Workshops that mill, drill and assemble large parts want one machine that carries a heavy spindle or gripper right round a work cell. They need a six-axis industrial robot arm that stands on the floor and is driven from a separate control cabinet. It works beside coolant and chips for two shifts a day, in mixed cycles with short holds at full stretch.

The arm must reach over tall fixtures and down into a pit beside its plinth. It must also work close to its own foot. Nothing loose may hang around the wrist, where it would catch on the work. With the drives off, one person must be able to free each axis from the cabinet's 24 V supply.

The maker builds industrial robots, about 300 a year of this type. Its shop cannot grind gear teeth, and expensive permanent tools for large parts would not pay back. This is a premium product: accuracy comes before price, but cost is still watched.

| Need | Target or limit |
|---|---|
| Payload | 130 kg, centred up to 200 mm ahead of the tool face and 150 mm off its axis |
| Reach of the wrist centre | 2.05 m from the base axis |
| Height of the wrist centre | from 0.6 m below the floor to 1.9 m above it |
| Base turn | one whole turn |
| Wrist tilt | at least ±100° |
| Speed | first three axes 90°/s, wrist axes 170°/s |
| Repeatability | 0.1 mm |
| Mass | at most 850 kg |
| Tool face | ISO 9409-1-125-6-M10 |
| Floor anchors | four M24 on 440 × 480 mm |
| Protection | IP65 |
| Supply | 400 V three-phase, at the cabinet |

The designer's answer:

**What full stretch asks of the shoulder**

I start with the arm held level. I put the shoulder 400 mm ahead of the base axis and 550 mm up, so that the arm can reach down past its own foot. That leaves 1,650 mm to the wrist centre. An 860 mm upper arm takes the first part. The forearm runs 210 mm above the elbow axis and 761.58 mm forward, which is 790 mm in a straight line. The sum is 400 + 860 + 790 = 2,050 mm.

The tool face stands 210 mm beyond the wrist centre, so the load's centre can lie √(0.41² + 0.15²) = 0.44 m from the wrist centre and 2.09 m from the shoulder: 130 × 9.81 × 2.09 = 2,665 Nm. I estimate the links at 320 kg with their centre 0.9 m out, another 2,825 Nm. The shoulder must hold about 5,490 Nm.

A spring balancer would relieve it, but takes room beside the shoulder and needs service. A 30 Nm servo through a 221:1 cycloidal reducer gives 30 × 221 × 0.85 = 5,640 Nm, so on paper the motor can just hold the arm alone. That is 3 % over an estimate, so the links must be weighed in the model. The reducer is rated at 4,900 Nm as the mean of a duty cycle, with 12,000 Nm at peak. Short holds are acceptable and continuous ones are not. How long the buyer's holds last is still to be asked; if the cycle's mean passes 4,900 Nm, the reducer must grow.

The elbow motor could stand on the turret and work through a parallel rod. That saves 26 × 9.81 × 0.86 = 220 Nm at the shoulder, 4 %, and costs a second linkage with its bearings and play. I put the motor on the elbow.

**An arm that stands aside**

An upper arm in the middle plane would stop the forearm early, because the elbow's roll barrel would fold into it. I hang the arm on the right, with its inner face 206 mm from the middle plane, and the barrel swings past beside it. The price is twist, as the forearm and load hang to one side. The arm's inner side is therefore closed at both ends and open for only 302 mm in the middle, where the cables are laid in, and crossed ribs stiffen that stretch.

**Six drives without ground gears**

Every joint turns on a bought cycloidal reducer whose main bearings also carry the joint. Axes 2 and 3 have their motors in line. Axes 1 and 4 need open centres for cables, so their motors stand aside and drive through one spur pair each: 25:75 teeth of module 2.5, and 34:66 of module 2. We can hob and harden these but not grind their flanks, so I allow 0.12 mm of backlash on each gear. On axis 1 that is 0.24 / 93.75 / 45 rad, or 0.12 mm at full reach, already over the target. Each axis therefore has a second encoder on its output, and the controller closes its loop there.

The elbow must hold about 2,100 Nm by the same estimate; its reducer is rated at 2,450 Nm. Axis 1 lifts no weight but must swing about 1,400 kg m² at full stretch. Its 7,000 Nm peak brings it to 155°/s in about 0.55 s.

For the wrist I weigh motors behind the elbow, with nested shafts through the forearm, against motors inside the wrist. Nested shafts need more gears of just the kind we cannot finish. Two wrist motors weigh 10.8 kg together, so they go inside the fork. Each drives a 1:1 toothed belt; mitre gears turn the last drive through the tilt axis. The load's lever on axis 5 is √(0.41² + 0.15²) = 0.437 m, or 557 Nm. The wrist's own 20 kg adds some 26 Nm. The drive gives 6.5 × 121 × 0.82 = 645 Nm. With the hand bent sideways the same load falls on axis 4, which is rated at 800 Nm. Axis 6 needs 130 × 9.81 × 0.15 = 191 Nm and has 410.

**Iron below, aluminium beyond the roll axis**

At 300 a year a sand pattern pays and a permanent mould for a large link does not. Weldments would need fixtures, stress relief and many hours. Base, turret, upper arm and elbow are ductile iron, for stiffness and strong threads. The neck and wrist fork are aluminium A356, because their weight acts on every axis behind them. The tilt housing returns to iron: it is small and holds highly loaded threads and gear seats. The large castings carry about 3 mm of stock on their machined faces. Sheet brackets and plates are laser-cut, and shafts and flanges are turned.

A pilot centres each reducer, and a diamond pin beside it sets the angle without fighting the pilot.

**Stopping a whole turn**

A fixed block on the base, 60 mm thick with a 40 mm buffer on each side, would stop a 44 mm dog 92 mm from centre. At 268 mm radius that loses 20° each way. I use a hinged flag instead. The dog pushes it over onto one of two buffers, so the axis passes ±180° before it stops.

The stops must hold the drives' peak torques: 7,000 / 0.268 = 26 kN on axis 1, 12,000 / 0.258 = 47 kN on axis 2 and 6,100 / 0.182 = 34 kN on axis 3. A Ø20 dowel under each block is there for the shear, but a fully pressed buffer gives 85 kN, or 271 MPa on axes 2 and 3: too much for the unhardened ISO 2338 pins drawn. They must become hardened ones, to ISO 8734.

**Cables**

Twelve cables rise through a Ø64 sleeve in axis 1. Those for the upper axes run in a 58 mm conduit, through the upper arm, to the elbow. Over the shoulder the conduit has 845 mm of free length and needs 805 mm with the arm level. Four cables go on through a Ø44 tube in axis 4 and twist with its ±200°. The lead of the last encoder crosses the tilt axis in a guarded spiral of three turns. Nothing runs outside the wrist.

Two connectors sit on the base's rear panel. Beside them are six brake buttons, each 11 mm deep in its own well, so that a finger reaches them and a foot does not.

**Building and servicing it**

The arm goes together from the floor up: base, reducer 1, turret, upper arm, elbow, forearm, wrist. Input gears that run in ball bearings of their own come loose and get them on the bench, so these bearings are not pressed on through a reducer. The harness goes in before its clamps and the wrist covers close. Slots in the motor plates tension the belts, and a small lid gives a hand access to check the tilt belt.

**Check against the brief**

- Payload: the wrist holds it, 583 Nm against 645. At the shoulder it is met for short holds and missed as a continuous one: 5,490 Nm is 12 % over the reducer's mean rating, and still 6 % over with the load centred at the tool face.
- Reach: met, 2,050 mm.
- Height: met, 550 + 860 + 790 = 2,200 mm up, and 733 mm below the floor with the upper arm at 125°.
- Close to the foot: the joints bring the wrist centre to 700 mm from the base axis at floor level; clearance is still to be checked.
- Base turn: met, ±180°.
- Tilt: met, ±120°.
- Speed: met. The slowest of the first three axes makes 105°/s and the slowest wrist axis 190°/s. Motor 2 runs fastest, 17.5 × 221 = 3,870 of its 4,000 rpm.
- Repeatability: to be tested.
- Mass: met, about 740 kg by calculation; cables and grease come on top, well within the 110 kg left.
- Tool face and anchors: met, six M10 on a 125 mm circle and four M24 on 440 × 480 mm.
- IP65: gaskets and lip seals are in place; to be tested.
- Two shifts a day: not shown; the life of reducers, belts and twisting cables has to be worked out.
- Supply: met, with 400 V servos.
- Clear wrist and brake release: met, with the cables inside and a 24 V button for each axis. A freed axis can drop, so the arm must be propped first; the panel still needs a warning plate.
- Cost: not costed.

Three weak spots remain besides the shoulder and the stops' dowels. The main bearing of axis 4 carries about 1,700 Nm at rest of its 3,000, so the controller must limit axis 3's acceleration under full load. A buffer absorbs about 0.7 kJ, while axis 1 at full speed and stretch holds about 5 kJ; the controller's limits and the brakes must take that. The cabinet therefore needs a safety-rated position and speed limit on axes 1 to 3, which isn't designed yet. It must compare each axis's two encoders and brake early enough to leave a buffer no more than its 0.7 kJ. Axis 1 at full stretch may thus meet its buffer at no more than √(2 × 700 / 1,400) = 1 rad/s, or 57°/s. The stopping angles have to be measured under full load, and these axes will run slower near their ends. And unground gears will be noisier than ground ones.

design.py (build123d, millimetres) builds the pieces and their assembly, and ends with product, the parts list, where each made piece names the folder of its shop programs. Its other words: bodies: what moves as one, the first standing still; joins: how the copies of a body hold; joints: a tree, each at 0 in the pose drawn; stops: copies that meet at the end of a range; couples: gears, screws, belts and cables; followers: pushed along until they touch; cables: drawn only; order: each copy with the way it comes from, and how far; show: about six seconds of the product at work; stands: false if it is held, hung or bolted down; mounted: what a wall, door or bench holds; pushed: stays until it is moved on; yearly: how many are made in a year; spec: the ratings, loads, sizes and flows of such a product; drives: what moves each axis; tools: tool points with their payload; tolerances: datums, sizes and fits that matter, by piece. Part 1 of 5:

FILE: design.py
"""Six-axis industrial robot arm: 130 kg payload, 2.05 m reach, 740 kg."""

import math
from collections import namedtuple
from functools import cache

from build123d import *


# ---------------------------------------------------------------- axes
SHOULDER_X, SHOULDER_Z = 400, 550
ARM_LENGTH, ELBOW_RISE, FOREARM, HAND = 860, 210, 761.58, 210
LEAN, BEND, TILT = -25, 8.5, 4  # axes 2, 3 and 5, from the calibration pose
RANGE_1, RANGE_2, RANGE_3 = (-180, 180), (-60, 125), (-90, 75)
RANGE_4, RANGE_5, RANGE_6 = (-200, 200), (-120, 120), (-2700, 2700)

# ---------------------------------------------------------------- shop practice
STOCK, DRAFT, LEAD = 3, 1.5, 1  # machining stock and draft of castings, lead-in of seats
FIT = 0.02  # clearance of a pilot, off its radius
PRESS, TIGHT, SNUG = 0.08, 0.03, 0.01  # interference of a pressed tube; of a large bearing or a pin; of a small bearing
PITCH = {4: 0.7, 5: 0.8, 6: 1, 8: 1.25, 10: 1.5, 12: 1.75, 16: 2}
CLEAR = {4: 4.5, 5: 5.5, 6: 6.6, 8: 9, 10: 11, 12: 13.5, 16: 17.5}
SPOT = {4: 8, 5: 10, 6: 11, 8: 15, 10: 18, 12: 20, 16: 26}
HEAD = {4: (7, 3), 5: (8.5, 4), 6: (10, 5), 8: (13, 6), 10: (16, 8), 12: (18, 10), 16: (24, 14)}  # ISO 4762: head, socket
KEYS = {16: (5, 2.3), 19: (6, 2.8), 24: (8, 3.3), 32: (10, 3.3)}  # DIN 6885 by shaft: width, depth in the hub
DOWELS = {6: 16, 8: 20, 20: 30}  # ISO 2338 by diameter: length
GAUGE_SEAT = (6, 8)  # each axis has a seat for the mastering gauge on both its links, in line at the calibration pose
DRILL_POINT = 140

# ---------------------------------------------------------------- bought drive units
Motor = namedtuple("Motor", "square flange pilot circle screw shaft shaft_length shoulder end_screw rotor body brake cap cap_length plug spread")
BIG = Motor(180, 20, 130, 200, 12, 32, 58, 5, 8, 110, 152, 188, 130, 214, 23, 20)
MID = Motor(130, 12, 110, 145, 8, 24, 50, 5, 8, 72, 165, 212, 96, 242, 23, 24)
SMALL = Motor(100, 10, 80, 115, 6, 19, 36, 8, 6, 58, 102, 130, 64, 150, 17, 0)
PILOT_HEIGHT, SOCKET, O_RING, O_GROOVE = 3.5, 12, 3, 2.3
PLUG_LENGTH = {23: 36, 17: 26}

# Levels run along each reducer's axis: the case from low to high with its seat between, the carrier from back to out.
Reducer = namedtuple("Reducer", "carrier spigot flange circle low seat high back out ratio")
RED1 = Reducer(140, 163, 196, 181, 168, 190, 296, 152, 330, 45)
RED2 = Reducer(125, 142, 163, 152, 80, 115, 175, 80, 210, 221)
RED3 = Reducer(100, 111, 131, 121, 112, 150, 180, 112, 210, 141)
RED4 = Reducer(100, 105, 130, 116, 134, 180, 186, 128, 186, 57)
RED5 = Reducer(66, 80, 95, 87, 70, 100, 114, 112, 50, 121)
RED6 = Reducer(58, 59, 79, 72, 138, 146, 190, 122, 192, 93)
RUN = 0.1  # gap between the parts of a unit

# Output encoders
SCALE_WALL, SCALE_WIDTH, SCALE_GAP, SCALE_PLAY = 7, 9, 0.5, 0.06  # the rings slip on and are bonded: a press would distort their scale
READER, READER_HOLES = (13, 34, 16), 11.5  # radial, along the ring, high; half its hole distance

# Sealed ball bearings: bore, outside, width. Of one that is fitted blind, one ring is a slide fit.
BEARINGS = {"6004": (20, 42, 12), "6204": (20, 47, 14), "6304": (20, 52, 15), "61813": (65, 85, 10), "61818": (90, 115, 13)}
# Those in a reducer's carrier are open, so that its grease passes through them
BEARINGS |= {"61813 open": BEARINGS["61813"], "61818 open": BEARINGS["61818"], "61901 open": (12, 24, 6)}
BALL_PLAY = 0.04
# A circlip DIN 472, listed by its bore, locates the fixed bearing of each wrist reducer's input shaft
Circlip = namedtuple("Circlip", "thick groove groove_wide back lug")
CIRCLIPS, CIRCLIP_EYE, CIRCLIP_GAP = {42: Circlip(1.75, 44.5, 1.85, 4.1, 5.9), 52: Circlip(2, 55, 2.15, 4.7, 6.7)}, 2.5, 44  # the holes for the pliers, and the degrees between them
END_PLAY, INPUT_GAP, INPUT_6_COLLAR = 0.1, 2, (27, 10)  # of that bearing; from the end of the shaft's teeth to the carrier; the shoulder of input 6: diameter, length
PILOT_BEARING, PILOT_SHOULDER, PILOT_FLOAT = "61901 open", 15, 1  # the shaft's far end runs in it: the shoulder's diameter, and the room behind it in the carrier
SHAFT_SEAL, SLEEVE_SEAL, TUBE_SEAL = (26, 42, 7), (70, 85, 8), (48, 62, 8)  # lip seals: shaft, outside, width

# ---------------------------------------------------------------- base
BASE_R, BASE_SKIRT, BASE_TOP, BASE_WALL, BASE_RING_LOW = 282, 14, 187, 15, 160
FOOT_X, FOOT_Y, FOOT_R, FOOT_HIGH, ANCHOR = 220, 240, 46, 38, 26  # holes for M24 anchors
LOCATOR_R, LOCATOR = 288, (16, 20)  # holes for locating pins under two feet
PAN_R, PAN_BACK, PAN_HALF, PAN_THICK, LEDGE_Z, LEDGE_TOP, LEDGE_WIDE = 263, -376, 111, 3, 22, 42, 20  # the floor plate and its ledge
BOX_HALF, BOX_TOP, BOX_STEP, PANEL_SLOPE = 130, 240, -316, 8
PANEL_X, PANEL_Z = -386, 126  # middle of the connector face
PANEL, PANEL_WINDOW, PANEL_THICK, GASKET, SQUEEZE = (244, 206), (196, 156), 4, 2, 0.35
EARTH_AT, EARTH_LUG, BASE_ROOF = (-262, -22), (12, 1, 22), BASE_TOP - 19  # the earth screw; its terminal across, thick, long
NOTCHES, NOTCH_WIDE, NOTCH_R, NOTCH_Z = 24, 34, 266, 165
ZERO_ANGLE, ZERO_R, ZERO_Z, ZERO_PLATE, ZERO_HOLES = -10, 287, 172, (92, 26, 2), 34
POINTER, POINTER_HOLES, POINTER_SCREWS, GAUGE_R1 = (40, 56, 2), 14, 14, 272
CROWN_BOLTS, CROWN_LOW, CROWN_BAND, CROWN_TEETH, CROWN_TOP, CROWN_R, TOOTH_WIDE = 16, 226, 259, 290, 326, 171, 30
CROWN_LIP = 140  # a cast lip, by which the ring is clamped until its bore is cut
CASE_POCKET, SEAL_1 = 208, (304, 16)
DRAIN_1_Z, DRAIN_1_ANGLE = 200, 4.5 * 180 / CROWN_BOLTS  # drain plug of axis 1, between two screws

# End stops. Each holds its drive's peak torque: 26 kN on axis 1, 47 kN on axis 2, 34 kN on axis 3. A buffer takes about 0.7 kJ at 85 kN.
BUFFER_D, BUFFER_HIGH, STUD = 60, 40, 18
BLOCK, BLOCK_HOLES, BLOCK_SEAT, BUFFER_AT, SHEAR_DOWEL = (80, 60, 74), (27, 17), 62, 42, 20  # four M12 hold a block down, and a dowel takes the shear
STOP_FACE = BLOCK[1] / 2 + BUFFER_HIGH
# Axis 1: a dog under the turret swings a flag against one of two buffers
STOP_R1, FLAG_Z, FLAG_HIGH, FLAG_WIDE, FLAG_THICK, FLAG_SWING, FLAG_PIN = 268, 214, 126, 65.3, 30, 30, 16
POST, POST_WALL, POST_CHEEK, POST_HOLES, POST_DOWEL, POST_BUFFER = (90, 234, BLOCK[2]), 12, 44, (27, 104), 78, 52
DOG, DOG_X, DOG_EDGE, DOG_HOLES, DOG_SEAT = (84, 44, 62), 252, 8, 26, 46
OVERRUN = 2  # degrees from the end of a range to its buffer

# ---------------------------------------------------------------- turret
TURRET_FOOT, DISC_R, DISC_LOW, DISC_TOP, DOME_R, MOTOR_1_Z = 324, 190, 333, 362, 113, 415
BEAM_LOW, BEAM_TOP, BEAM_PAD = 353, 402, 350
RIM_R, RIM_FACE, CHEEK_R, CHEEK_BACK, WEB_FACE, MOTOR_2_Y = 200, -113, 170, -58, -86, -38
RIM_CIRCLE, RIM_HOLES, RIM_STEP, RIM_FIRST = 183, 8, 15, -45
STOP_R2, LUG_Y, LUG_THICK, BLOCK_2_X = 258, -DISC_R, 50, -25  # the block of axis 2 stands behind the upper arm's middle
WEB_WINDOW, RIM_BOSS, RIM_BOSS_Y = ((147, 490), (177, 490), 21), 50, -50
CHAMBER_FLOOR = DISC_LOW + 11  # of the pinion's chamber
WEB_PORT, DRAINS = (170, 550), ((205, 50), (350, -10))
TAIL_EYE, TAIL_LOW = (-256, 0), 346
EAR_Y, EAR_HOLES = 116, 16
Spur = namedtuple("Spur", "module pinion wheel wide hub motor bearing sleeve_bore circle screw")
SPUR1 = Spur(2.5, 25, 75, 24, 52, BIG, "61818", 76, 57, 8)
SPUR4 = Spur(2, 34, 66, 22, 42, MID, "61813", 54, 42, 6)
BACKLASH, WHEEL_1_Z, WHEEL_4_X, GEAR_ROOM, GEAR_ROOM_TOP = 0.12, 355, 4, 201, 380
# Each centre gear runs between two bearings of one size, one in its housing and one in its reducer's carrier
CENTRE_PLAY, CENTRE_GAP, CENTRE_STEP = 0.5, 1.5, 0.5  # its end play; from its end to the reducer; from its teeth up to the bearing's seat
CARRIER_SHOULDER, CARRIER_RELIEF = 4, 2  # under the outer ring, and clear of the inner ring
CENTRES_1, CENTRES_4 = (s.module * (s.pinion + s.wheel) / 2 for s in (SPUR1, SPUR4))
END_WASHER, MITRE_WASHER, THICK_WASHER, WAVE_WASHER = (44, 6), (23, 4), (6.4, 17, 3), (17, 30, 0.5)
SLEEVE, SLEEVE_LOW, TUBE, TUBE_END = (70, 3), 146, (50, 3), 208  # cable ways of axes 1 and 4: outside, wall
WAY_GAP, TUBE_LAND, TUBE_PITCH = 1, 22, 10  # round the sleeve; the tube's land for its seal; from cable to cable in the tube

# ---------------------------------------------------------------- conduit
CONDUIT, CLAMP_RISE, CLAMP_HOLES, CLAMP_EAR, CLAMP_LONG = 58, 40, 45, 24, 30  # the corrugated conduit is drawn smooth
SHEET, SHEET_BEND, HOOD_SHEET, HOOD_BEND = 4, 5, 8, 15
LOOP_Y, LOOP_Z, LOOP_SHIFT, BRACKET_X, BRACKET_STEP = 225, 545, 38, (-26, 56), 146
HOOD_A, HOOD_B, HOOD_C = -70, 44, -204  # faces of the elbow bracket's three legs
HOOD_TOP, HOOD_LOW, HOOD_CLAMP, HOOD_HOLES = 346, 178, (-186, 240), ((82, 328), (118, 328))

# ---------------------------------------------------------------- upper arm
ARM_INNER, ARM_WALL, ARM_PAD, SHELF_Y = -206, 15, -204, -224
# along the arm, rear edge, front edge, outer face, corner radius
ARM_ROWS = [(0, -137, 137, -268, 8), (40, -138, 143, -277, 10), (90, -138, 150, -310, 16), (140, -137, 154, -341, 26), (190, -136, 154, -350, 34),
            (300, -133, 148, -350, 36), (600, -126, 133, -350, 36), (670, -124, 129, -343, 34), (720, -122, 126, -310, 24), (770, -119, 122, -262, 14),
            (820, -115, 116, -243, 9), (860, -112, 112, -240, 8)]
Hub = namedtuple("Hub", "z rim recess face floor boss rows eyes")  # rows: radius, screws in each of three groups, their step
HUB2 = Hub(0, 141, 124, -272, -245, -258, ((108, 5, 12), (86, 3, 15), (64, 1, 0)), (-22, -90, -158))
HUB3 = Hub(ARM_LENGTH, 116, 101, -248, -235, -246, ((86, 4, 16), (63, 2, 22)), (-30, 90, -150))
OPENING_HALF, OPENINGS, SHELVES = 66, (206, 688), (304, 606)
RIB, ARM_CLAMPS, ARM_CONDUIT_Y = 12, (330, 564), -275
GUARD_LONG, GUARD_WALL, GUARD_HOLES = 50, 3, 42
CAP_D, CAP_DEEP, CAP_BOSS_R, HUB_HOLE, EYE_R = 47, 7, 33, 36, 12
STOP_R3, ARM_LUG_Y, ARM_LUG_BACK, ARM_LUG_FRONT = 182, -98, -34, 10
LUG_BUFFER = (-130, ARM_LENGTH - STOP_R3)  # y and z of the buffer on the arm's lug

# ---------------------------------------------------------------- elbow
BARREL_3_R, BARREL_3_BACK, MOTOR_3_Y, BARREL_4_R, BARREL_4_FACE, LOBE_R = 146, -72, -60, 110, 132, 76
PAD_TOP, EAR_3_Y, EAR_3_THICK, GEAR_CASE, COVER_4, SCALE_4_R, NOSE_4 = 352, -88, 30, 62, 26, 118, 154
WEB_HOLES_R, WEB_HOLES_Y, WEB_HOLE_ANGLES = 152, -140, (54, 78)
PLUG_3_Y, PLUG_3_ANGLES = -104, (110, -90)  # fill and drain plugs of reducer 3
CORE_3, CORE_4 = 38, 62  # radii of the cored holes on axes 3 and 4

# ---------------------------------------------------------------- neck and wrist; x from the wrist centre
NECK_R, NECK_BORE, NECK_FLANGE, COLLAR_R, NECK_HOLE, NECK_PILOT = 79, 65, 203, 101, 62, 76
FORK_BACK, NECK_WEB, NECK_CIRCLE = -410, 32, 52
NECK_END, NECK_FLOOR = FOREARM + FORK_BACK, RED4.high + 3
SEAL_CARRIER_R, SEAL_CARRIER_THICK, TUBE_PLAY = 68, 14, 0.4  # it closes the grease room of axis 4 in the neck
# along the fork, right side, left side, half height, corner radius
FORK_ROWS = [(FORK_BACK - STOCK, -102, 102, 102, 98), (-396, -104, 112, 104, 90), (-370, -109, 132, 106, 72), (-335, -121, 142, 107, 52), (-290, -136, 143, 107, 34), (-230, -143, 143, 107, 20), (-110, -143, 143, 107, 20)]
FORK_WALL, GAP, FLOOR, RIM, RIM_WIDE = 10, 83, 118, 148, 17
THROAT = ((-122, 0), (-125, 54), (-170, 112))
Cheek = namedtuple("Cheek", "radius back corner")
RIGHT, LEFT = Cheek(122, -280, 100), Cheek(110, -382, 72)
COVER, COVER_WALL, COVER_SEAT, SCREW_EDGE = 22, 6, 15, 9
COVER_GASKET, COVER_GAP = 1.5, 1.2  # free and squeezed
LID, LID_WALL, LID_R, LID_X, LID_SEAT = 16, 5, 140, -154, 10
LID_HOLES = [(x, s * z) for x, z in ((-84, 86), (-140, 94), (-200, 94), (-238, 68), (-258, 24)) for s in (1, -1)]
HAND_HOLE, FOAM_WIDE, FOAM = (-232, -92, 44), 14, 16  # under the lid, for checking the belt: from, to, half height; its foam seal
MOTOR_5_X, MOTOR_6_X = -184, -304  # belts 560-8M and 800-8M
PLATE, PLATE_THICK, PLATE_SLOTS, TENSION = (108, 152), 6, (26, 65), 3
PULLEY_TEETH, BELT_PITCH, BELT_WIDE, PULLEY_LOW, PULLEY_HUB, PULLEY_WIDE, PULLEY_FLANGE, PULLEY_WASHER = 24, 8, 20, 126, 8, 22, 33, 5
PULLEY_R, PULLEY_HUB_R, GROOVE_R, GROOVE_DEEP = 29.9, 13.5, 2.7, 3.6  # HTD 8M
HUB_R, HUB_HALF, NOSE_R, NOSE_FLANGE, NOSE_ROOM = 64, 50, 65, 132, 57
BEVEL_MODULE, BEVEL_TEETH, BEVEL_BORE, BEVEL_FRONT, BEVEL_BACK = 2, 22, 16, 17, 46
SHIM = (28, 1)  # behind each mitre gear; it is peeled to set the mesh
TRUNNION_PILOT, TRUNNION_HEAD, TRUNNION_END, TRUNNION_CIRCLE, TRUNNION_SEAT = 58, 98, 127, 37, 118
SUPPORT_Y, SUPPORT_CORE, SEAL_5, PLATE_5_TOP, PLATE_5_SEAT, SCALE_6_R = 95, 45, (110, 8), 130, 124, 32
PLATE_5_BOSS, PLUG_6_X, PLUG_6_ANGLES = (28, 104), 176, (60, -60)  # radius and end of the boss for the seal; fill and drain plugs of reducer 6
# The lead of read head 6 crosses axis 5 in a spiral under a guard. Drawn at 3.2 turns, it can wind to 3.6 and unwind to 2.75
COIL_R, COIL_ROOM, COIL_FLOOR, COIL_Y, COIL_TURNS = (55, 77), 80, 108.5, 111.5, 3
LEAD_GUARD, LEAD_GUARD_CIRCLE, LEAD_HOLE, LEAD_SKEW = (53, 92, 4), 86, 12, 70  # inside, outside, thick; the lead's way out of the trunnion
LEAD_NECK = (9, 12)  # that way is narrower at the trunnion's joint face, which seals round it: diameter, length
CLIP_X, CLIP_REACH, CLIP_WALL = -112, 9, 1.2
FLANGE_D, FLANGE_CIRCLE, FLANGE_RECESS, FLANGE_PIN = 160, 125, 80, 10  # ISO 9409-1-125-6-M10

# ---------------------------------------------------------------- connector panel and brake release board
CONNECTORS, CONNECTOR_LONG, CONNECTOR_WIDE, CONNECTOR_HIGH = (-62, -8), (140, 113), 43, 29  # bulkhead housings of sizes 24 B and 16 B
BUTTONS, BUTTON_THREAD, BUTTON_LUGS = [(42 + 32 * i, 44 - 22 * k) for i in range(2) for k in range(3)], (10, 0.75), (2.5, -18)
# Each button lies 11 deep in a well of its own: a finger reaches it without a tool, and no foot or plug does
BUTTON_GUARD, BUTTON_GUARD_AT, BUTTON_GUARD_HOLES, BUTTON_GUARD_EAR, BUTTON_WELL = (56, 68, 16), (58, 22), 41, 3, 19
BOARD, BOARD_AT, BOARD_HOLES, BOARD_THICK, STANDOFF = (68, 128), (58, 0), (29, 59), 1.6, 25
SUPPLY_PLUG, BRAKE_PLUG = (-16, 46), (12, 42)


# ================================================================ sketches and features
VIEWS = {"X": Plane.YZ, "Y": Plane.XZ, "Z": Plane.XY}
ORIGIN = Location()


def view(axis, level):
    """The sketch plane across an axis, at that coordinate."""
    return VIEWS[axis[-1]].offset(-level if axis[-1] == "Y" else level)


def point(axis, at, level):
    return view(axis, level).from_local_coords((*at, 0))


def sign(side):
    return -1 if side[0] == "-" else 1


def toward(side):
    return Vector(*(sign(side) * (side[-1] == axis) for axis in "XYZ"))


def polar(radius, angle, centre=(0, 0)):
    return centre[0] + radius * math.cos(math.radians(angle)), centre[1] + radius * math.sin(math.radians(angle))


def ring(radius, count, first=0, centre=(0, 0)):
    return [polar(radius, first + 360 * k / count, centre) for k in range(count)]


def fans(radius, count, step, middles, centre=(0, 0)):
    """Groups of evenly spaced points, one about each of the middle angles."""
    return [polar(radius, middle + step * (k - (count - 1) / 2), centre) for middle in middles for k in range(count)]


def corners(u, v, centre=(0, 0)):
    return [(centre[0] + a * u, centre[1] + b * v) for a, b in ((1, 1), (-1, 1), (-1, -1), (1, -1))]


def outline(*points):
    """A polygon; a third number rounds that corner."""
    with BuildSketch() as sketch:
        Polygon(*[p[:2] for p in points], align=None)
        for u, v, radius in (p for p in points if len(p) > 2 and p[2]):
            fillet(sketch.vertices().sort_by_distance((u, v, 0))[0], radius)
    return sketch.sketch


def box(u0, u1, v0, v1, radius=0):
    return outline((u0, v0, radius), (u1, v0, radius), (u1, v1, radius), (u0, v1, radius))


def square(size, centre=(0, 0), radius=0):
    u, v = size if isinstance(size, tuple) else (size, size)
    return box(centre[0] - u / 2, centre[0] + u / 2, centre[1] - v / 2, centre[1] + v / 2, radius)


def discs(radius, *centres, bore=0):
    with BuildSketch() as sketch:
        with Locations(*(centres or [(0, 0)])):
            Circle(radius)
            if bore:
                Circle(bore, mode=Mode.SUBTRACT)
    return sketch.sketch


def link(a, radius_a, b, radius_b):
    """Two circles and the tangents that join them."""
    heading = math.degrees(math.atan2(b[1] - a[1], b[0] - a[0]))
    turn = math.degrees(math.acos((radius_a - radius_b) / math.dist(a, b)))
    a1, a2, b1, b2 = (polar(r, heading + s * turn, c) for c, r in ((a, radius_a), (b, radius_b)) for s in (1, -1))
    with BuildSketch() as sketch:
        with BuildLine():
            ThreePointArc(a1, polar(-radius_a, heading, a), a2)
            Line(a2, b2)
            ThreePointArc(b2, polar(radius_b, heading, b), b1)
            Line(b1, a1)
        make_face()
    return sketch.sketch


def spun(sketch, angle, centre=(0, 0)):
    return sketch.moved(Location((*centre, 0), angle))


def slab(axis, sketch, start, end, draft=0, edge=0):
    """A sketch extruded along an axis from one coordinate to another, with draft and a rounded far edge."""
    with BuildPart() as part:
        extrude(sketch, abs(end - start), dir=(0, 0, 1), taper=draft)
        if edge:
            fillet(part.faces().filter_by(Plane.XY).group_by(Axis.Z)[-1].edges(), edge)
    solid = part.part if (end > start) == (axis[-1] != "Y") else part.part.mirror(Plane.XY)
    return solid.moved(view(axis, start).location)


def drum(axis, *profile, centre=(0, 0)):
    """A profile of (radius, coordinate, corner radius) revolved about an axis."""
    flip = -1 if axis[-1] == "Y" else 1
    section = outline(*[(p[0], flip * p[1], *p[2:]) for p in profile])
    with BuildPart() as part:
        revolve(section.moved(Plane.XZ.location), Axis.Z)
    return part.part.moved(view(axis, 0).location * Pos(*centre))


def broken(profile):
    """A turned profile with its chamfers: a third number breaks that corner."""
    points = []
    for before, p, after in zip(profile[-1:] + profile, profile, profile[1:] + profile[:1]):
        for q in (before, after) if len(p) > 2 else (None,):
            share = p[2] / math.dist(p[:2], q[:2]) if q else 0
            points.append(tuple(p[i] + share * (q[i] - p[i]) if q else p[i] for i in (0, 1)))
    return points


def turned(profile):
    return drum("Z", *broken(profile))


def tube(inner, outer, low, high, edge=0.5):
    return turned([(inner, low, edge), (outer, low, edge), (outer, high, edge), (inner, high, edge)])


def even(rows, count):
    """Rows at even steps, on curves that pass through the given ones and never overshoot them."""
    rates = [[(v - u) / (b[0] - a[0]) for u, v in zip(a, b)] for a, b in zip(rows, rows[1:])]
    slopes = [rates[0], *([2 * p * q / (p + q) if p * q > 0 else 0 for p, q in zip(a, b)] for a, b in zip(rates, rates[1:])), rates[-1]]
    spaced = []
    for i in range(count):
        s = rows[0][0] + (rows[-1][0] - rows[0][0]) * i / (count - 1)
        k = max(j for j in range(len(rows) - 1) if rows[j][0] <= s)
        h = rows[k + 1][0] - rows[k][0]
        t = (s - rows[k][0]) / h
        spaced.append([(1 + 2 * t) * (1 - t) ** 2 * a + t * (1 - t) ** 2 * h * p + t * t * (3 - 2 * t) * b + t * t * (t - 1) * h * q
                       for a, b, p, q in zip(rows[k], rows[k + 1], slopes[k], slopes[k + 1])])
    return spaced


def lofted(axis, sections):
    """A smooth solid through (coordinate, sketch) sections."""
    return Solid.make_loft([sketch.face().outer_wire().moved(view(axis, level).location) for level, sketch in sections])


def blend(casting, radius, *features):
    """Adds features to a casting, and rounds the corners where they meet it."""
    before = casting.part
    add(features)
    fillet(new_edges(before, *features, combined=casting.part), radius)


# Machined features. side: where the tool comes from; level: the face that is left, or that a hole starts on.
Pocket = namedtuple("Pocket", "name side level top outline cutter frame", defaults=(20, ORIGIN))
Seat = namedtuple("Seat", "name side level at d depth cored above lead frame", defaults=(0, 0, LEAD, ORIGIN))
Holes = namedtuple("Holes", "name side level points d depth through tap thread spot above ream frame", defaults=(False, 0, 0, 0, 0, False, ORIGIN))


def bolted(name, side, level, points, size, depth, above=0, frame=ORIGIN):
    """Clearance holes right through; above: the depth of their counterbores."""
    return Holes(name, side, level, points, CLEAR[size], depth, True, spot=SPOT[size] if above else 0, above=above, frame=frame)


def tapped(name, side, level, points, size, thread, wall=0, frame=ORIGIN, spot=0, above=0):
    """Tapped holes: blind, or drilled through a wall."""
    core = round(size - PITCH[size] + 0.001, 1) if size != 12 else 10.2
    return Holes(name, side, level, points, core, wall or thread + math.ceil(2 * PITCH[size]), bool(wall), size, thread, spot, above, frame=frame)


def doweled(side, level, at, size=8, pressed=False, wall=0, frame=ORIGIN):
    """The reamed hole of a dowel, which is pressed into one piece and slides into the other; blind, or through a wall."""
    return Holes("dowel hole", side, level, [at], size - TIGHT if pressed else size + FIT, wall or DOWELS[size] / 2 + 2 * (not pressed), bool(wall), ream=True, frame=frame)


def gauge_seat(side, level, at):
    return Holes("gauge seat", side, level, [at], *GAUGE_SEAT, ream=True)


def circlip_groove(side, bore, level):
    """The groove behind a bearing whose face lies at that level; its own level is the flank that bears."""
    clip = CIRCLIPS[bore]
    return Seat("circlip groove", side, level + sign(side) * (END_PLAY + clip.thick), (0, 0), clip.groove, clip.groove_wide, bore, lead=0)


def removed(cut):
    """The solids that a feature takes away."""
    if isinstance(cut, Pocket):
        return [slab(cut.side, cut.outline, cut.level, cut.top).moved(cut.frame)]
    r = cut.d / 2
    if isinstance(cut, Seat):
        mouth = [(r, -cut.lead), (r + cut.lead + cut.above, cut.above)] if cut.lead else [(r, cut.above)]
        profile, points = [(0, -cut.depth), (r, -cut.depth), *mouth, (0, cut.above)], [cut.at]
    else:
        end, points = cut.depth + cut.through, cut.points
        profile = [(0, -end - (0 if cut.through else r / math.tan(math.radians(DRILL_POINT / 2)))), (r, -end)]
        if cut.tap and cut.thread < cut.depth:
            profile += [(r, -cut.thread), (cut.tap / 2, -cut.thread)]
        elif cut.tap:
            profile = [(0, -end), (cut.tap / 2, -end)]
        r, top = profile[-1][0], cut.above + (0 if cut.spot else 1)
        profile += [(r, 0), (cut.spot / 2, 0), (cut.spot / 2, top), (0, top)] if cut.spot else [(r, top), (0, top)]
    shape = drum("Z", *profile)
    return [shape.moved(cut.frame * facing(cut.side, p, cut.level)) for p in points]


def facing(side, at, level, turn=0):
    """A place on a face: z points out of it, x along the first axis of its sketch."""
    return Plane(point(side, at, level), VIEWS[side[-1]].x_dir, toward(side)).location * Rot(0, 0, turn)


def machine(cuts):
    """Takes the features off the part that is being built: faces and seats one by one, then the holes."""
    for cut in cuts:
        if not isinstance(cut, Holes):
            add(removed(cut), mode=Mode.SUBTRACT)
    if holes := [solid for cut in cuts if isinstance(cut, Holes) for solid in removed(cut)]:
        add(holes, mode=Mode.SUBTRACT)


def threads(cuts):
    return [{"male": False, "d": cut.tap, "pitch": PITCH[cut.tap], "from": spot(place, (0, 0, 0)), "to": spot(place, (0, 0, -cut.thread))}
            for cut in cuts if isinstance(cut, Holes) and cut.tap for place in (cut.frame * facing(cut.side, p, cut.level) for p in cut.points)]


def spot(frame, at):
    return [round(c, 4) for c in (frame * Pos(*at)).position]


def heading(frame, way):
    return [round(c, 6) for c in ((frame * Pos(*way)).position - frame.position).normalized()]


# ================================================================ frames of the links, and the patterns that pieces share
SHOULDER = (SHOULDER_X, SHOULDER_Z)
AXIS_2 = Pos(SHOULDER_X, 0, SHOULDER_Z)
ARM = AXIS_2 * Rot(0, LEAN, 0)
ELBOW = ARM * Pos(0, 0, ARM_LENGTH) * Rot(0, BEND, 0)
ROLL = ELBOW * Pos(0, 0, ELBOW_RISE)
WRIST = ROLL * Pos(FOREARM, 0, 0)
NOSE = WRIST * Rot(0, TILT, 0)
TO_RIGHT, TO_LEFT, AHEAD = facing("-Y", (0, 0), 0), facing("+Y", (0, 0), 0), facing("+X", (0, 0), 0)
PANEL_FRAME = Pos(PANEL_X, 0, PANEL_Z) * Rot(0, PANEL_SLOPE, 0)
ZERO_FRAME = Rot(0, 0, ZERO_ANGLE)
MOTOR_1_AT, AXIS_4_AT, MOTOR_4_AT = (-CENTRES_1, 0), (0, ELBOW_RISE), (CENTRES_4, ELBOW_RISE)

FEET = corners(FOOT_X, FOOT_Y)
CROWN_RING, CASE_1_RING = ring(RED1.circle, CROWN_BOLTS, 180 / CROWN_BOLTS), ring(RED1.circle, CROWN_BOLTS)
CARRIER_1_REAR = fans(124, 2, 50, (180,))  # this pair sits on bosses in the pinion's chamber
CARRIER_1_RING = fans(124, 5, 11, (7,)) + fans(124, 6, 11, (97.5, -97.5)) + CARRIER_1_REAR
CASE_2_RING, CASE_3_RING = ring(RED2.circle, 24, 180)[1:], ring(RED3.circle, 20, 90)[1:]  # the read head takes the first place
CARRIER_4_RING, CASE_4_RING = ring(84, 12, 15), ring(RED4.circle, 16, 11.25)
COVER_4_RING = fans(95, 5, 54, (180,)) + [(CENTRES_4 + 73, 0)]
COVER_4_DOWELS = [polar(95, 99), polar(95, 207)]
NECK_RING = ring(NECK_CIRCLE, 10)
CASE_5_RING, CARRIER_5_RING = ring(RED5.circle, 16, 11.25), fans(48, 3, 24, (60, 180, 300))
TRUNNION_RING = ring(TRUNNION_CIRCLE, 6, 30)
CASE_6_RING, CARRIER_6_RING = ring(RED6.circle, 16, 11.25), ring(49, 12, 15)
PANEL_RING = [(u, v) for u in (-110, 0, 110) for v in (-91, 0, 91) if u or v]
SLEEVE_RING, TUBE_ROW = ring(23, 12, 195), [TUBE_PITCH * (1.5 - k) for k in range(4)]  # where the cables lie in the sleeve and in the tube
POST_RING, DOG_RING = corners(*POST_HOLES, (-STOP_R1, 0)), [(DOG_X + s * DOG_HOLES, 0) for s in (1, -1)]
PAN_RING = fans(PAN_R - LEDGE_WIDE / 2, 13, 25, (0,)) + [(x, s * y) for x, y in ((-290, PAN_HALF - LEDGE_WIDE / 2), (-360, 95)) for s in (1, -1)] + [(PAN_BACK + LEDGE_WIDE / 2, 0)]
LEAD_GUARD_RING, CLIP_RING = ring(LEAD_GUARD_CIRCLE, 4, 45), [(CLIP_X, s * (COIL_R[1] - CLIP_REACH)) for s in (1, -1)]
# One diamond pin, between the screws, clocks each face of a reducer and the fork on the neck
CASE_DOWEL = {1: polar(RED1.circle, 90 / CROWN_BOLTS), 2: (-RED2.circle, 0), 3: (0, RED3.circle), 4: (RED4.circle, 0), 5: (RED5.circle, 0), 6: (RED6.circle, 0)}
CARRIER_DOWEL = {1: polar(124, 50), 2: (0, -108), 3: (0, -86), 4: (84, 0), 5: (48, 0), 6: polar(49, 30)}
NECK_DOWEL, DOWEL_2_AT = (72, 0), (SHOULDER_X - RED2.circle, SHOULDER_Z)
EAR_3_ANGLES = (-90 + RANGE_3[1] + OVERRUN, -90 + RANGE_3[0] - OVERRUN)  # where the arm's lug lies at the two ends of axis 3


def motor_ring(motor, centre=(0, 0)):
    return ring(motor.circle / 2, 4, 45, centre)


def hub_ring(hub, z=0):
    return [p for radius, count, step in hub.rows for p in fans(radius, count, step, (90, 210, 330), (0, z))]


def reader_ring(scale_r, angle, centre=(0, 0)):
    middle = polar(scale_r + SCALE_WALL + SCALE_GAP + READER[0] / 2, angle, centre)
    return [polar(s * READER_HOLES, angle + 90, middle) for s in (1, -1)]


def block_ring(centre=(0, 0), angle=0):
    return [polar(v, angle + 90, polar(u, angle, centre)) for u, v in corners(*BLOCK_HOLES)]


ARM_BLOCK = (BLOCK_2_X, STOP_R2)
ELBOW_BLOCK = polar(STOP_FACE + ARM_LUG_FRONT, EAR_3_ANGLES[0] + 90, polar(STOP_R3, EAR_3_ANGLES[0])), EAR_3_ANGLES[0]  # its middle and direction


def pan(grow=0):
    """Outline of the floor plate: the drum, and the connector box behind it."""
    with BuildSketch() as sketch:
        Circle(PAN_R + grow)
        add(box(PAN_BACK - grow, 0, -PAN_HALF - grow, PAN_HALF + grow, 30 + grow))
        fillet(sketch.vertices().filter_by_position(Axis.X, -PAN_R, -PAN_R / 2), 12 - grow)
    return sketch.sketch


def cheek(side, inset=0):
    """Outline of a cheek of the wrist fork, and of its cover."""
    r = side.radius - inset
    with BuildSketch() as sketch:
        add(outline((0, r), (side.back + inset, r, side.corner - inset), (side.back + inset, -r, side.corner - inset), (0, -r)))
        Circle(r)
    return sketch.sketch


def cover_ring(side):
    r, bend = side.radius - SCREW_EDGE, side.back + side.corner
    rear = [polar(side.corner - SCREW_EDGE, s * 140, (bend, s * (side.radius - side.corner))) for s in (1, -1)]
    count = round(-bend / 95)
    return fans(r, 9, 22.5, (0,)) + rear + [(bend * k / count, s * r) for k in range(1, count + 1) for s in (1, -1)]


# ================================================================ castings
def base_room():
    """The hollow of the base, with the window of the connector panel and the cored bore."""
    inner, roof, lean = BASE_R - BASE_WALL, BASE_ROOF, math.tan(math.radians(PANEL_SLOPE))
    with BuildPart() as room:
        add(drum("Z", (0, -20), (inner + 1, -20), (inner - 4, roof, 30), (215, roof, 10), (202, BASE_RING_LOW, 10), (RED1.spigot - STOCK, BASE_RING_LOW), (RED1.spigot - STOCK, 215), (0, 215)))
        add(slab("Y", outline((PANEL_X + 19 - lean * (PANEL_Z + 20), -20), (PANEL_X + 19 + lean * (BOX_TOP - 15 - PANEL_Z), BOX_TOP - 15, 8), (BOX_STEP - 15, BOX_TOP - 15, 8),
                              (BOX_STEP - 15, roof, 12), (-210, roof), (-210, -20)), BASE_WALL - BOX_HALF, BOX_HALF - BASE_WALL))
        add(slab("X", square(PANEL_WINDOW, radius=14), -30, 26).moved(PANEL_FRAME))
        add(slab("Z", square(1000) - pan(-LEDGE_WIDE), LEDGE_Z - STOCK, LEDGE_TOP), mode=Mode.SUBTRACT)
    return room.part


@cache
def base_casting():
    lean = math.tan(math.radians(PANEL_SLOPE))
    rear = lambda z: PANEL_X - STOCK + lean * (z - PANEL_Z)
    with BuildPart() as connector_box:
        add(slab("Y", outline((rear(-20), -20), (rear(BOX_TOP), BOX_TOP, 6), (BOX_STEP, BOX_TOP, 8), (BOX_STEP + 16, BASE_TOP - 1, 40), (-200, BASE_TOP - 1), (-200, -20)), -140, 140))
        add(slab("Z", box(-430, -180, -BOX_HALF - 4.5, BOX_HALF + 4.5), -20, BOX_TOP + 5, 1.1), mode=Mode.INTERSECT)
    with BuildPart() as arches:
        add(slab("Z", square(1000), -80, BASE_SKIRT))
        add([slab("Z", link((0.62 * x, 0.62 * y), 86, (x, y), FOOT_R + 4), BASE_SKIRT, -STOCK, 3) for x, y in FEET], mode=Mode.SUBTRACT)
    with BuildPart() as base:
        add(drum("Z", (0, -70), (BASE_R + 2, -70), (BASE_R - 4, BASE_TOP, 7), (207, BASE_TOP), (203, RED1.seat + STOCK), (0, RED1.seat + STOCK)))
        blend(base, 16, *(slab("Z", link((0.62 * x, 0.62 * y), 104, (x, y), FOOT_R), -20, FOOT_HIGH, 2, 9) for x, y in FEET))
        add(slab("Z", discs(30, *FEET), FOOT_HIGH - 4, FOOT_HIGH + 7, 8, 3))
        add(connector_box.part)
        add(arches.part, mode=Mode.SUBTRACT)
        add(slab("Z", square((POST[0] + 4, POST[1] + 4), (-STOP_R1, 0), 8), BASE_TOP - 8, RED1.seat + STOCK, 3))
        add(slab("X", square((ZERO_PLATE[0] + 40, ZERO_PLATE[1] + 4), (16, ZERO_Z), 5), NOTCH_R - 14, ZERO_R, 0, 2).moved(ZERO_FRAME))
        notch = slab("Z", box(NOTCH_R, BASE_R + 20, -NOTCH_WIDE / 2, NOTCH_WIDE / 2, 8), BASE_TOP + 2, NOTCH_Z, 3)
        add([notch.rotate(Axis.Z, angle) for k in range(NOTCHES) if 25 < (angle := 360 * (k + 0.5) / NOTCHES) < 145 or 215 < angle < 335], mode=Mode.SUBTRACT)
        add(base_room(), mode=Mode.SUBTRACT)
    return base.part


@cache
def base_cuts():
    return [
        Pocket("soles of the feet", "-Z", 0, -STOCK, foot_soles()),
        Pocket("ledge of the floor plate", "-Z", LEDGE_Z, LEDGE_Z - STOCK, pan(2) - pan(-LEDGE_WIDE - 2)),
        Pocket("reducer face", "+Z", RED1.seat, RED1.seat + STOCK, discs(210, bore=RED1.spigot - 14)),
        Pocket("seat of the flag post", "+Z", RED1.seat, BOX_TOP, square((POST[0] + 4, 2 * BOX_HALF + 30), (-STOP_R1, 0), 11)),
        Seat("reducer bore", "+Z", RED1.seat, (0, 0), 2 * RED1.spigot, 31, 2 * (RED1.spigot - STOCK)),
        Pocket("connector face", "-X", 0, -STOCK - 1, connector_face(), frame=PANEL_FRAME),
        Holes("anchor holes", "+Z", FOOT_HIGH + 4, FEET, ANCHOR, FOOT_HIGH + 4, True, spot=48, above=4),
        tapped("reducer screws", "+Z", RED1.seat, CROWN_RING + CASE_1_RING, 12, 30, 30),
        tapped("flag post screws", "+Z", RED1.seat, POST_RING, 12, RED1.seat - BASE_ROOF, RED1.seat - BASE_ROOF),
        doweled("+Z", RED1.seat, CASE_DOWEL[1], pressed=True), doweled("+Z", RED1.seat, (-STOP_R1, POST_DOWEL), SHEAR_DOWEL, True),
        gauge_seat("+Z", BASE_TOP, polar(GAUGE_R1, ZERO_ANGLE)),
        Holes("locating holes", "-Z", 0, ring(LOCATOR_R, 2, math.degrees(math.atan2(FOOT_Y, FOOT_X))), *LOCATOR, ream=True),
        tapped("floor plate screws", "-Z", LEDGE_Z, PAN_RING, 6, 13),
        tapped("earth screw", "-Z", BASE_ROOF, [EARTH_AT], 6, 13),
        tapped("panel screws", "-X", 0, PANEL_RING, 6, 13, frame=PANEL_FRAME),
        tapped("zero plate screws", "+X", ZERO_R, [(s * ZERO_HOLES, ZERO_Z) for s in (1, -1)], 6, 16, frame=ZERO_FRAME)]


def foot_soles():
    with BuildSketch() as soles:
        for x, y in FEET:
            add(link((0.78 * x, 0.78 * y), 92, (x, y), FOOT_R + 12))
    return soles.sketch


def connector_face():
    with BuildSketch() as face:
        add(square((2 * BOX_HALF + 30, 256), radius=12))
        add(square((PANEL_WINDOW[0] - 30, PANEL_WINDOW[1] - 30), radius=10), mode=Mode.SUBTRACT)
    return face.sketch


@cache
def crown_ring_casting():
    low, bore = CROWN_LOW - STOCK, RED1.spigot - STOCK
    with BuildPart() as crown:
        add(drum("Z", (bore, low), (RED1.flange, low), (RED1.flange - 1, CROWN_BAND, 3), (CROWN_R + 2, CROWN_BAND, 3), (CROWN_R, CROWN_TOP + STOCK), (bore - 2.5, CROWN_TOP + STOCK),
                 (bore - 1, low + 24, 4), (CROWN_LIP, low + 22, 2), (CROWN_LIP, low + 12, 2), (bore - 0.3, low + 10, 4)))
        tooth = slab("Z", box(CROWN_R - 6, RED1.flange - 2, -TOOTH_WIDE / 2, TOOTH_WIDE / 2, 5), CROWN_BAND - 4, CROWN_TEETH + 2, 2)
        add([tooth.rotate(Axis.Z, 360 * (k + 0.5) / CROWN_BOLTS) for k in range(CROWN_BOLTS)])
    return crown.part


@cache
def crown_ring_cuts():
    rim = discs(RED1.flange + 12, bore=RED1.spigot - 16)
    return [
        Pocket("foot", "-Z", CROWN_LOW, CROWN_LOW - STOCK, rim),
        Seat("bore", "-Z", CROWN_LOW, (0, 0), 2 * RED1.spigot, CROWN_TOP - CROWN_LOW + 0.5, 2 * CROWN_LIP),
        Pocket("top", "+Z", CROWN_TOP, CROWN_TOP + STOCK, discs(CROWN_R + 4, bore=RED1.spigot - 16)),
        Holes("bolt holes", "+Z", CROWN_TEETH, CROWN_RING, CLEAR[12], CROWN_TEETH - CROWN_LOW + STOCK, True, spot=19, above=CROWN_TOP - CROWN_TEETH + STOCK)]


def turret_web():
    with BuildSketch() as web:
        with BuildLine():
            Polyline((-22, 500), (-22, DISC_TOP - 6), (SHOULDER_X, DISC_TOP - 6), (SHOULDER_X, 700), (345, 739))
            ThreePointArc((345, 739), (160, 676), (-22, 500))
        make_face()
    return web.sketch


def rim_holes():
    return [polar(RIM_CIRCLE, RIM_FIRST + RIM_STEP * k, SHOULDER) for k in range(RIM_HOLES)]


def front_lug():
    """The finger that ends the forward travel of axis 2; it grows from the rim toward the upper arm."""
    face, tip = -BLOCK_2_X - STOP_FACE - 1, STOP_R2 + BUFFER_D / 2
    with BuildPart() as lug:
        add(slab("Y", outline((169, face), (tip, face, 5), (tip, face - 20, 5), (132, face - 72)), WEB_FACE + 4, LUG_Y, 0, 4))
        add(slab("Z", outline((198, WEB_FACE + 10), (230, -122, 16), (300, -146), (300, WEB_FACE + 10)), face + 1, face - 80), mode=Mode.SUBTRACT)
    return lug.part.moved(AXIS_2 * Rot(0, RANGE_2[1] + OVERRUN - 90, 0))


BACK_LUG_ANGLE, BACK_LUG_FACE = 90 - RANGE_2[0] + OVERRUN, STOP_FACE - BLOCK_2_X + 1


def back_lug_outline():
    half = BUFFER_D / 2 + 2
    return spun(box(STOP_R2 - half, STOP_R2 + half, BACK_LUG_FACE, BACK_LUG_FACE + LUG_THICK, 6), BACK_LUG_ANGLE, SHOULDER)


@cache
def turret_casting():
    top, seat = MOTOR_1_Z + STOCK, -RED2.seat - STOCK
    with BuildPart() as turret:
        add(drum("Z", (0, TURRET_FOOT), (151, TURRET_FOOT), (154, DISC_LOW), (DISC_R, DISC_LOW, 3), (DISC_R - 1, DISC_TOP + 2, 7), (DOME_R + 1, DISC_TOP + 2, 4), (DOME_R - 1, MOTOR_1_Z - 3, 10), (0, MOTOR_1_Z - 3)))
        add(slab("Z", square(BIG.square + 6, MOTOR_1_AT, 42), DISC_LOW, top, DRAFT))
        add(slab("Z", square((60, 2 * EAR_Y + 32), MOTOR_1_AT, 14), DISC_LOW + 4, top, DRAFT))
        blend(turret, 8, slab("Z", link((-190, 0), 44, TAIL_EYE, 26), TAIL_LOW, DISC_TOP, 3, 4))
        add(slab("Z", outline((56, -110, 10), (450, -110), (450, -30, 20), (262, 104, 60), (56, 122, 10)), BEAM_LOW, BEAM_TOP, 2, 8))
        add(slab("Z", square((DOG[0] + 8, DOG[1] + 8), (DOG_X, 0), 8), BEAM_LOW + 2, BEAM_PAD - STOCK, 3))
        add(slab("Y", turret_web(), CHEEK_BACK - 2, WEB_FACE, 0, 6))
        add(drum("Y", (0, CHEEK_BACK), (CHEEK_R, CHEEK_BACK, 20), (RIM_R, WEB_FACE - 2, 12), (RIM_R - 1, RIM_FACE, 4), (RED2.flange + 6, RIM_FACE), (RED2.flange + 3, seat), (0, seat), centre=SHOULDER))
        add(slab("Y", square(BIG.square + 18, SHOULDER, 24), CHEEK_BACK - 1, MOTOR_2_Y + STOCK, 3))
        add(slab("Y", square(RIM_BOSS, rim_holes()[-1], 8), WEB_FACE - 10, RIM_BOSS_Y, 3, 3))
        for x, high in ((64, 590), (228, 660)):
            add(slab("X", outline((CHEEK_BACK - 6, BEAM_TOP - 12), (96, BEAM_TOP - 12), (96, 452, 40), (CHEEK_BACK - 6, high)), x, x + 20))
        add(slab("Y", outline((80, BEAM_TOP - 12), (240, BEAM_TOP - 12), (240, 456), (80, BEAM_TOP + 6)), 76, 94))
        add(front_lug())
        blend(turret, 12, slab("Y", back_lug_outline(), WEB_FACE + 8, LUG_Y, 0, 4))
        add(slab("Y", link(WEB_WINDOW[0], WEB_WINDOW[2], *WEB_WINDOW[1:]), WEB_FACE - 14, CHEEK_BACK), mode=Mode.SUBTRACT)
        add(drum("Y", (0, seat - 5), (RED2.spigot - STOCK, seat - 5), (RED2.spigot - STOCK - 1, -RED2.low + 8, 4), (38, -RED2.low + 8), (38, MOTOR_2_Y + 10), (0, MOTOR_2_Y + 10), centre=SHOULDER), mode=Mode.SUBTRACT)
        add(drum("Z", (0, 320), (GEAR_ROOM / 2 - STOCK, 320), (GEAR_ROOM / 2 - STOCK - 1, GEAR_ROOM_TOP - STOCK, 4), (30, GEAR_ROOM_TOP - STOCK), (30, top + 4), (0, top + 4)), mode=Mode.SUBTRACT)
        add([slab("Z", box(-CENTRES_1 - 72, -78, -76, 76, 52), CHAMBER_FLOOR, MOTOR_1_Z - 20), slab("Z", discs(35, MOTOR_1_AT), DISC_TOP, top + 4)], mode=Mode.SUBTRACT)  # the pinion's chamber
        add(slab("Z", discs(14, *CARRIER_1_REAR), CHAMBER_FLOOR - 1, DISC_TOP + 2, 2))
        add([slab("Z", box(GEAR_ROOM / 2 + 15.5, 206, CHEEK_BACK - 1, 74, 14), BEAM_TOP + 2, DISC_TOP + 4, 0, 6), slab("Z", box(200, 430, -96, -58, 14), BEAM_LOW - 6, BEAM_LOW + 18, 3, 6)], mode=Mode.SUBTRACT)  # wells in the beam
    return turret.part

@cache
def turret_cuts():
    _, outside, wide = BEARINGS[SPUR1.bearing]
    with BuildSketch() as deck:
        add(square(BIG.square + 14, MOTOR_1_AT, 12))
        add(square((84, 2 * EAR_Y + 56), MOTOR_1_AT, 12))
    return [
        Seat("carrier recess", "-Z", TURRET_FOOT, (0, 0), 2 * RED1.carrier, RED1.out - TURRET_FOOT, GEAR_ROOM - 10, above=1),
        Seat("gear room", "-Z", RED1.out, (0, 0), GEAR_ROOM, GEAR_ROOM_TOP - RED1.out, 60, lead=0),
        Seat("bearing seat", "-Z", GEAR_ROOM_TOP, (0, 0), outside + FIT, wide + CENTRE_PLAY, 60),
        Seat("bearing relief", "-Z", GEAR_ROOM_TOP + wide + CENTRE_PLAY, (0, 0), outside - 10, 2 - CENTRE_PLAY, 60, lead=0),
        Seat("sleeve bore", "-Z", GEAR_ROOM_TOP + wide + 2, (0, 0), SLEEVE[0] - 1, 24, 60),
        Pocket("stop dog pad", "-Z", BEAM_PAD, BEAM_PAD - STOCK, square((DOG[0] + 20, DOG[1] + 20), (DOG_X, 0), 11)),
        Pocket("motor 1 face", "+Z", MOTOR_1_Z, MOTOR_1_Z + STOCK, deck.sketch),
        Seat("motor 1 pilot", "+Z", MOTOR_1_Z, MOTOR_1_AT, BIG.pilot, 5, 70),
        Seat("pinion room", "+Z", MOTOR_1_Z - 5, MOTOR_1_AT, 76, 16, 70, lead=0),
        Pocket("reducer 2 face", "-Y", -RED2.seat, -RED2.seat - STOCK, discs(RED2.flange + 8, SHOULDER, bore=RED2.spigot - 14)),
        Seat("reducer 2 bore", "-Y", -RED2.seat, SHOULDER, 2 * RED2.spigot, RED2.seat - RED2.low + 2, 2 * (RED2.spigot - STOCK - 1)),
        Pocket("motor 2 face", "+Y", MOTOR_2_Y, MOTOR_2_Y + STOCK, square(BIG.square + 26, SHOULDER, 12)),
        Seat("motor 2 pilot", "+Y", MOTOR_2_Y, SHOULDER, BIG.pilot, 5, 76),
        bolted("carrier screws", "+Z", DISC_TOP, CARRIER_1_RING, 12, DISC_TOP - RED1.out, MOTOR_1_Z + STOCK - DISC_TOP),
        doweled("-Z", RED1.out, CARRIER_DOWEL[1]), doweled("-Z", BEAM_PAD, (DOG_X, 0), SHEAR_DOWEL, True), doweled("-Y", -RED2.seat, DOWEL_2_AT, pressed=True),
        gauge_seat("-Z", BEAM_LOW, polar(GAUGE_R1, ZERO_ANGLE)), gauge_seat("-Y", RIM_FACE, polar(RIM_CIRCLE, 90, SHOULDER)),
        tapped("motor 1 screws", "+Z", MOTOR_1_Z, motor_ring(BIG, MOTOR_1_AT), 12, 23),
        tapped("bracket screws", "+Z", MOTOR_1_Z, corners(EAR_HOLES, EAR_Y, MOTOR_1_AT), 8, 18),
        tapped("grease plug 1", "+Z", MOTOR_1_Z - 5, [TURRET_PLUG_1], 10, 14, MOTOR_1_Z - GEAR_ROOM_TOP, spot=18, above=3),
        tapped("stop dog screws", "-Z", BEAM_PAD, DOG_RING, 16, 28),
        tapped("reducer 2 screws", "-Y", -RED2.seat, [(u + SHOULDER_X, v + SHOULDER_Z) for u, v in CASE_2_RING], 12, 23),
        tapped("holes for movable stops", "-Y", RIM_FACE, rim_holes(), 10, 20, RIM_BOSS_Y - RIM_FACE),
        Holes("way of the read head's lead", "-Y", WEB_FACE, [WEB_PORT], 11, CHEEK_BACK - WEB_FACE, True),
        Holes("eye", "+Z", DISC_TOP, [TAIL_EYE], 11, DISC_TOP - TAIL_LOW, True),
        Holes("drain holes", "-Z", BEAM_LOW, DRAINS, 11, BEAM_TOP - BEAM_LOW, True),
        tapped("motor 2 screws", "+Y", MOTOR_2_Y, motor_ring(BIG, SHOULDER), 12, 23),
        tapped("plugs of reducer 2", "+Y", CHEEK_BACK - 1, TURRET_PLUGS_2, 10, 14, 14, spot=18, above=2)]


TURRET_PLUG_1, TURRET_PLUGS_2 = (16, 82), [polar(126, angle, SHOULDER) for angle in (90, -62)]


def arm_body(wall=0):
    """The upper arm between its hubs; with a wall, the channel inside it."""
    sections = []
    for z, rear, front, outer, radius in even(ARM_ROWS, 23)[bool(wall):23 - bool(wall)]:
        inner = ARM_INNER + 20 * bool(wall)
        lean, corner = math.tan(math.radians(DRAFT)) * (inner - outer), max(radius - wall, 5)
        sections.append((z, outline((rear + wall, inner), (rear + wall + lean, outer + wall, corner), (front - wall - lean, outer + wall, corner), (front - wall, inner))))
    return lofted("Z", sections)


def arm_room():
    """The channel, less the hubs, the shelves at its ends, its crossed ribs and the bosses of the clamps."""
    low, high = SHELVES
    with BuildPart() as ribs:
        for s in (1, -1):
            add(slab("Y", link((s * 140, low - 30), RIB / 2, (-s * 128, high + 30), RIB / 2), ARM_INNER - 6, -345))
        add(slab("Z", box(-44, 44, ARM_CONDUIT_Y - 38, -180, 30), low - 40, high + 40), mode=Mode.SUBTRACT)
    with BuildPart() as room:
        add(arm_body(ARM_WALL))
        add([slab("Y", discs(hub.rim - 2, (0, hub.z)), -170, -360) for hub in (HUB2, HUB3)], mode=Mode.SUBTRACT)
        add([slab("Y", box(-170, 170, *span), -170, SHELF_Y) for span in ((0, low), (high, ARM_LENGTH))], mode=Mode.SUBTRACT)
        add(ribs.part, mode=Mode.SUBTRACT)
        add(slab("Y", discs(14, *arm_clamp_holes()), -344, ARM_CONDUIT_Y - CLAMP_RISE + 2, 2), mode=Mode.SUBTRACT)
    return room.part


def arm_clamp_holes():
    return [(s * CLAMP_HOLES, z) for z in ARM_CLAMPS for s in (1, -1)]


def arm_openings():
    """The conduit's two ways through the outer face; they stop short of the bosses of the hub caps."""
    return [slab("Y", link((0, z), OPENING_HALF, (0, hub.z + math.copysign(60, z - hub.z)), OPENING_HALF) - discs(CAP_BOSS_R + 6, (0, hub.z)), hub.floor - 3, -370) for z, hub in zip(OPENINGS, (HUB2, HUB3))]


@cache
def upper_arm_outside():
    with BuildPart() as arm:
        add(arm_body())
        for hub in (HUB2, HUB3):
            add(drum("Y", (0, ARM_INNER), (hub.rim, ARM_INNER), (hub.rim - 2, hub.face, 7), (0, hub.face), centre=(0, hub.z)))
            add(drum("Y", (0, hub.boss), (CAP_BOSS_R - 2, hub.boss, 3), (CAP_BOSS_R, hub.floor - 2, 3), (hub.recess - 2, hub.floor - 2, 4), (hub.recess, hub.face - 8), (hub.recess + 14, -370), (0, -370), centre=(0, hub.z)), mode=Mode.SUBTRACT)
            add(slab("Y", discs(EYE_R, *arm_eyes(hub)), ARM_INNER, hub.face - 4, 1.5, 2))
        add(slab("Y", square((BLOCK[1] + 4, BLOCK[0] + 4), ARM_BLOCK, 5), ARM_INNER, ARM_PAD + STOCK, 3))
        add(slab("Y", box(ARM_LUG_BACK, ARM_LUG_FRONT, LUG_BUFFER[1] - BUFFER_D / 2 - 6, LUG_BUFFER[1] + BUFFER_D / 2 + 2, 4), ARM_INNER, ARM_LUG_Y, 0, 4))
    return arm.part


def arm_eyes(hub):
    return [polar(hub.rim - 9, angle, (0, hub.z)) for angle in hub.eyes]


@cache
def upper_arm_casting():
    with BuildPart() as arm:
        add(upper_arm_outside())
        add(arm_room(), mode=Mode.SUBTRACT)
        add(arm_openings(), mode=Mode.SUBTRACT)
    return arm.part


@cache
def upper_arm_cuts():
    cuts = [Pocket("stop block pad", "+Y", ARM_PAD, ARM_PAD + STOCK, square((BLOCK[1] + 10, BLOCK[0] + 10), ARM_BLOCK, 11))]
    for hub, unit, (x, z) in ((HUB2, RED2, CARRIER_DOWEL[2]), (HUB3, RED3, CARRIER_DOWEL[3])):
        cuts += [Seat("carrier recess", "+Y", ARM_INNER, (0, hub.z), 2 * unit.carrier, unit.out + ARM_INNER),
                 Seat("middle hole", "+Y", -unit.out, (0, hub.z), HUB_HOLE, -hub.boss - unit.out + 1, lead=0),
                 Seat("cap seat", "-Y", hub.boss, (0, hub.z), CAP_D, CAP_DEEP, HUB_HOLE),
                 bolted("carrier screws", "-Y", hub.floor, hub_ring(hub, hub.z), 12, ARM_INNER - hub.floor, 4),
                 doweled("+Y", -unit.out, (x, hub.z + z)),
                 tapped("holes for a user's fittings", "-Y", hub.face - 4, arm_eyes(hub), 8, 14, spot=18, above=6)]
    return cuts + [tapped("stop block screws", "+Y", ARM_PAD, block_ring(ARM_BLOCK, 90), 12, ARM_PAD - SHELF_Y, ARM_PAD - SHELF_Y),
                   doweled("+Y", ARM_PAD, ARM_BLOCK, SHEAR_DOWEL, True, ARM_PAD - SHELF_Y),
                   gauge_seat("+Y", ARM_INNER, (0, RIM_CIRCLE)), gauge_seat("+Y", ARM_LUG_Y, (0, LUG_BUFFER[1])),
                   tapped("buffer stud", "-X", ARM_LUG_BACK, [LUG_BUFFER], 10, STUD + 2),
                   tapped("guard screws", "+Y", ARM_INNER, [(s * GUARD_HOLES, z) for z in OPENINGS for s in (1, -1)], 6, ARM_INNER - SHELF_Y, ARM_INNER - SHELF_Y),
                   tapped("clamp screws", "+Y", ARM_CONDUIT_Y - CLAMP_RISE, arm_clamp_holes(), 8, 18, spot=30, above=3)]


def gear_case(grow=0):
    """Outline of the gear case of axis 4, and of its cover."""
    return link(AXIS_4_AT, BARREL_4_R + grow, (CENTRES_4 + 8, ELBOW_RISE), LOBE_R + 5 + grow)


@cache
def elbow_housing_casting():
    seat, front, stop = -RED3.seat - STOCK, BARREL_4_FACE + STOCK, BUFFER_HIGH - ARM_LUG_BACK
    tip = STOP_R3 + BUFFER_D / 2 - 2
    with BuildPart() as barrel:
        add(drum("X", (0, 20), (BARREL_4_R - 5, 20), (BARREL_4_R - 5, 100, 30), (BARREL_4_R + 8, 118, 8), (BARREL_4_R + 8, front), (0, front), centre=AXIS_4_AT))
        blend(barrel, 12, slab("X", gear_case(), -STOCK, GEAR_CASE, DRAFT, 14))
        add(slab("X", outline((-144, 40), (-144, 146, 30), (-98, 222), (-50, 200), (-76, 100), (-76, 40)), 2, 124, 0, 10))
        add(slab("X", box(HOOD_A - STOCK, 36, 270, PAD_TOP, 6), front, 44, 0, 6))
    with BuildPart() as elbow:
        add(drum("Y", (0, BARREL_3_BACK), (BARREL_3_R, BARREL_3_BACK, 14), (BARREL_3_R - 2, -RED3.seat + 2, 5), (RED3.flange + 5, -RED3.seat + 2), (RED3.flange + 2, seat), (0, seat)))
        blend(elbow, 6, slab("Y", spun(box(-120, BLOCK[0] / 2 + 4, -BLOCK[1] / 2 - 5, BLOCK[1] / 2 + 5, 10), *ELBOW_BLOCK[::-1]), EAR_3_Y - STOCK, EAR_3_Y + EAR_3_THICK, 0, 6))
        blend(elbow, 5, slab("Y", spun(outline((100, -stop), (tip, -stop, 4), (tip - 2, -stop - 22, 6), (68, -stop - 48)), EAR_3_ANGLES[1]), -RED3.seat + 4, -94, 0, 3))
        add(slab("Y", square(BIG.square + 8, radius=22), BARREL_3_BACK - 8, MOTOR_3_Y + STOCK))
        add(barrel.part)
        add(drum("Y", (0, seat - 5), (RED3.spigot - STOCK, seat - 5), (RED3.spigot - STOCK - 1, -96, 8), (CORE_3, -96), (CORE_3, MOTOR_3_Y + 10), (0, MOTOR_3_Y + 10)), mode=Mode.SUBTRACT)
        add(drum("X", (0, -10), (74, -10), (74, 28, 4), (88, 34, 8), (88, 98, 10), (CORE_4, 98, 4), (CORE_4, front + 5), (0, front + 5), centre=AXIS_4_AT), mode=Mode.SUBTRACT)
        add(slab("X", discs(43, MOTOR_4_AT), -10, 44, 0, 8), mode=Mode.SUBTRACT)
        add(slab("X", gear_case(11), -STOCK, -BARREL_3_R), mode=Mode.SUBTRACT)
    return elbow.part


LOBE_PLUG = (CENTRES_4 + 30, ELBOW_RISE)


def lifted(points):
    """Points about axis 4, in the elbow's own coordinates."""
    return [(u, v + ELBOW_RISE) for u, v in points]
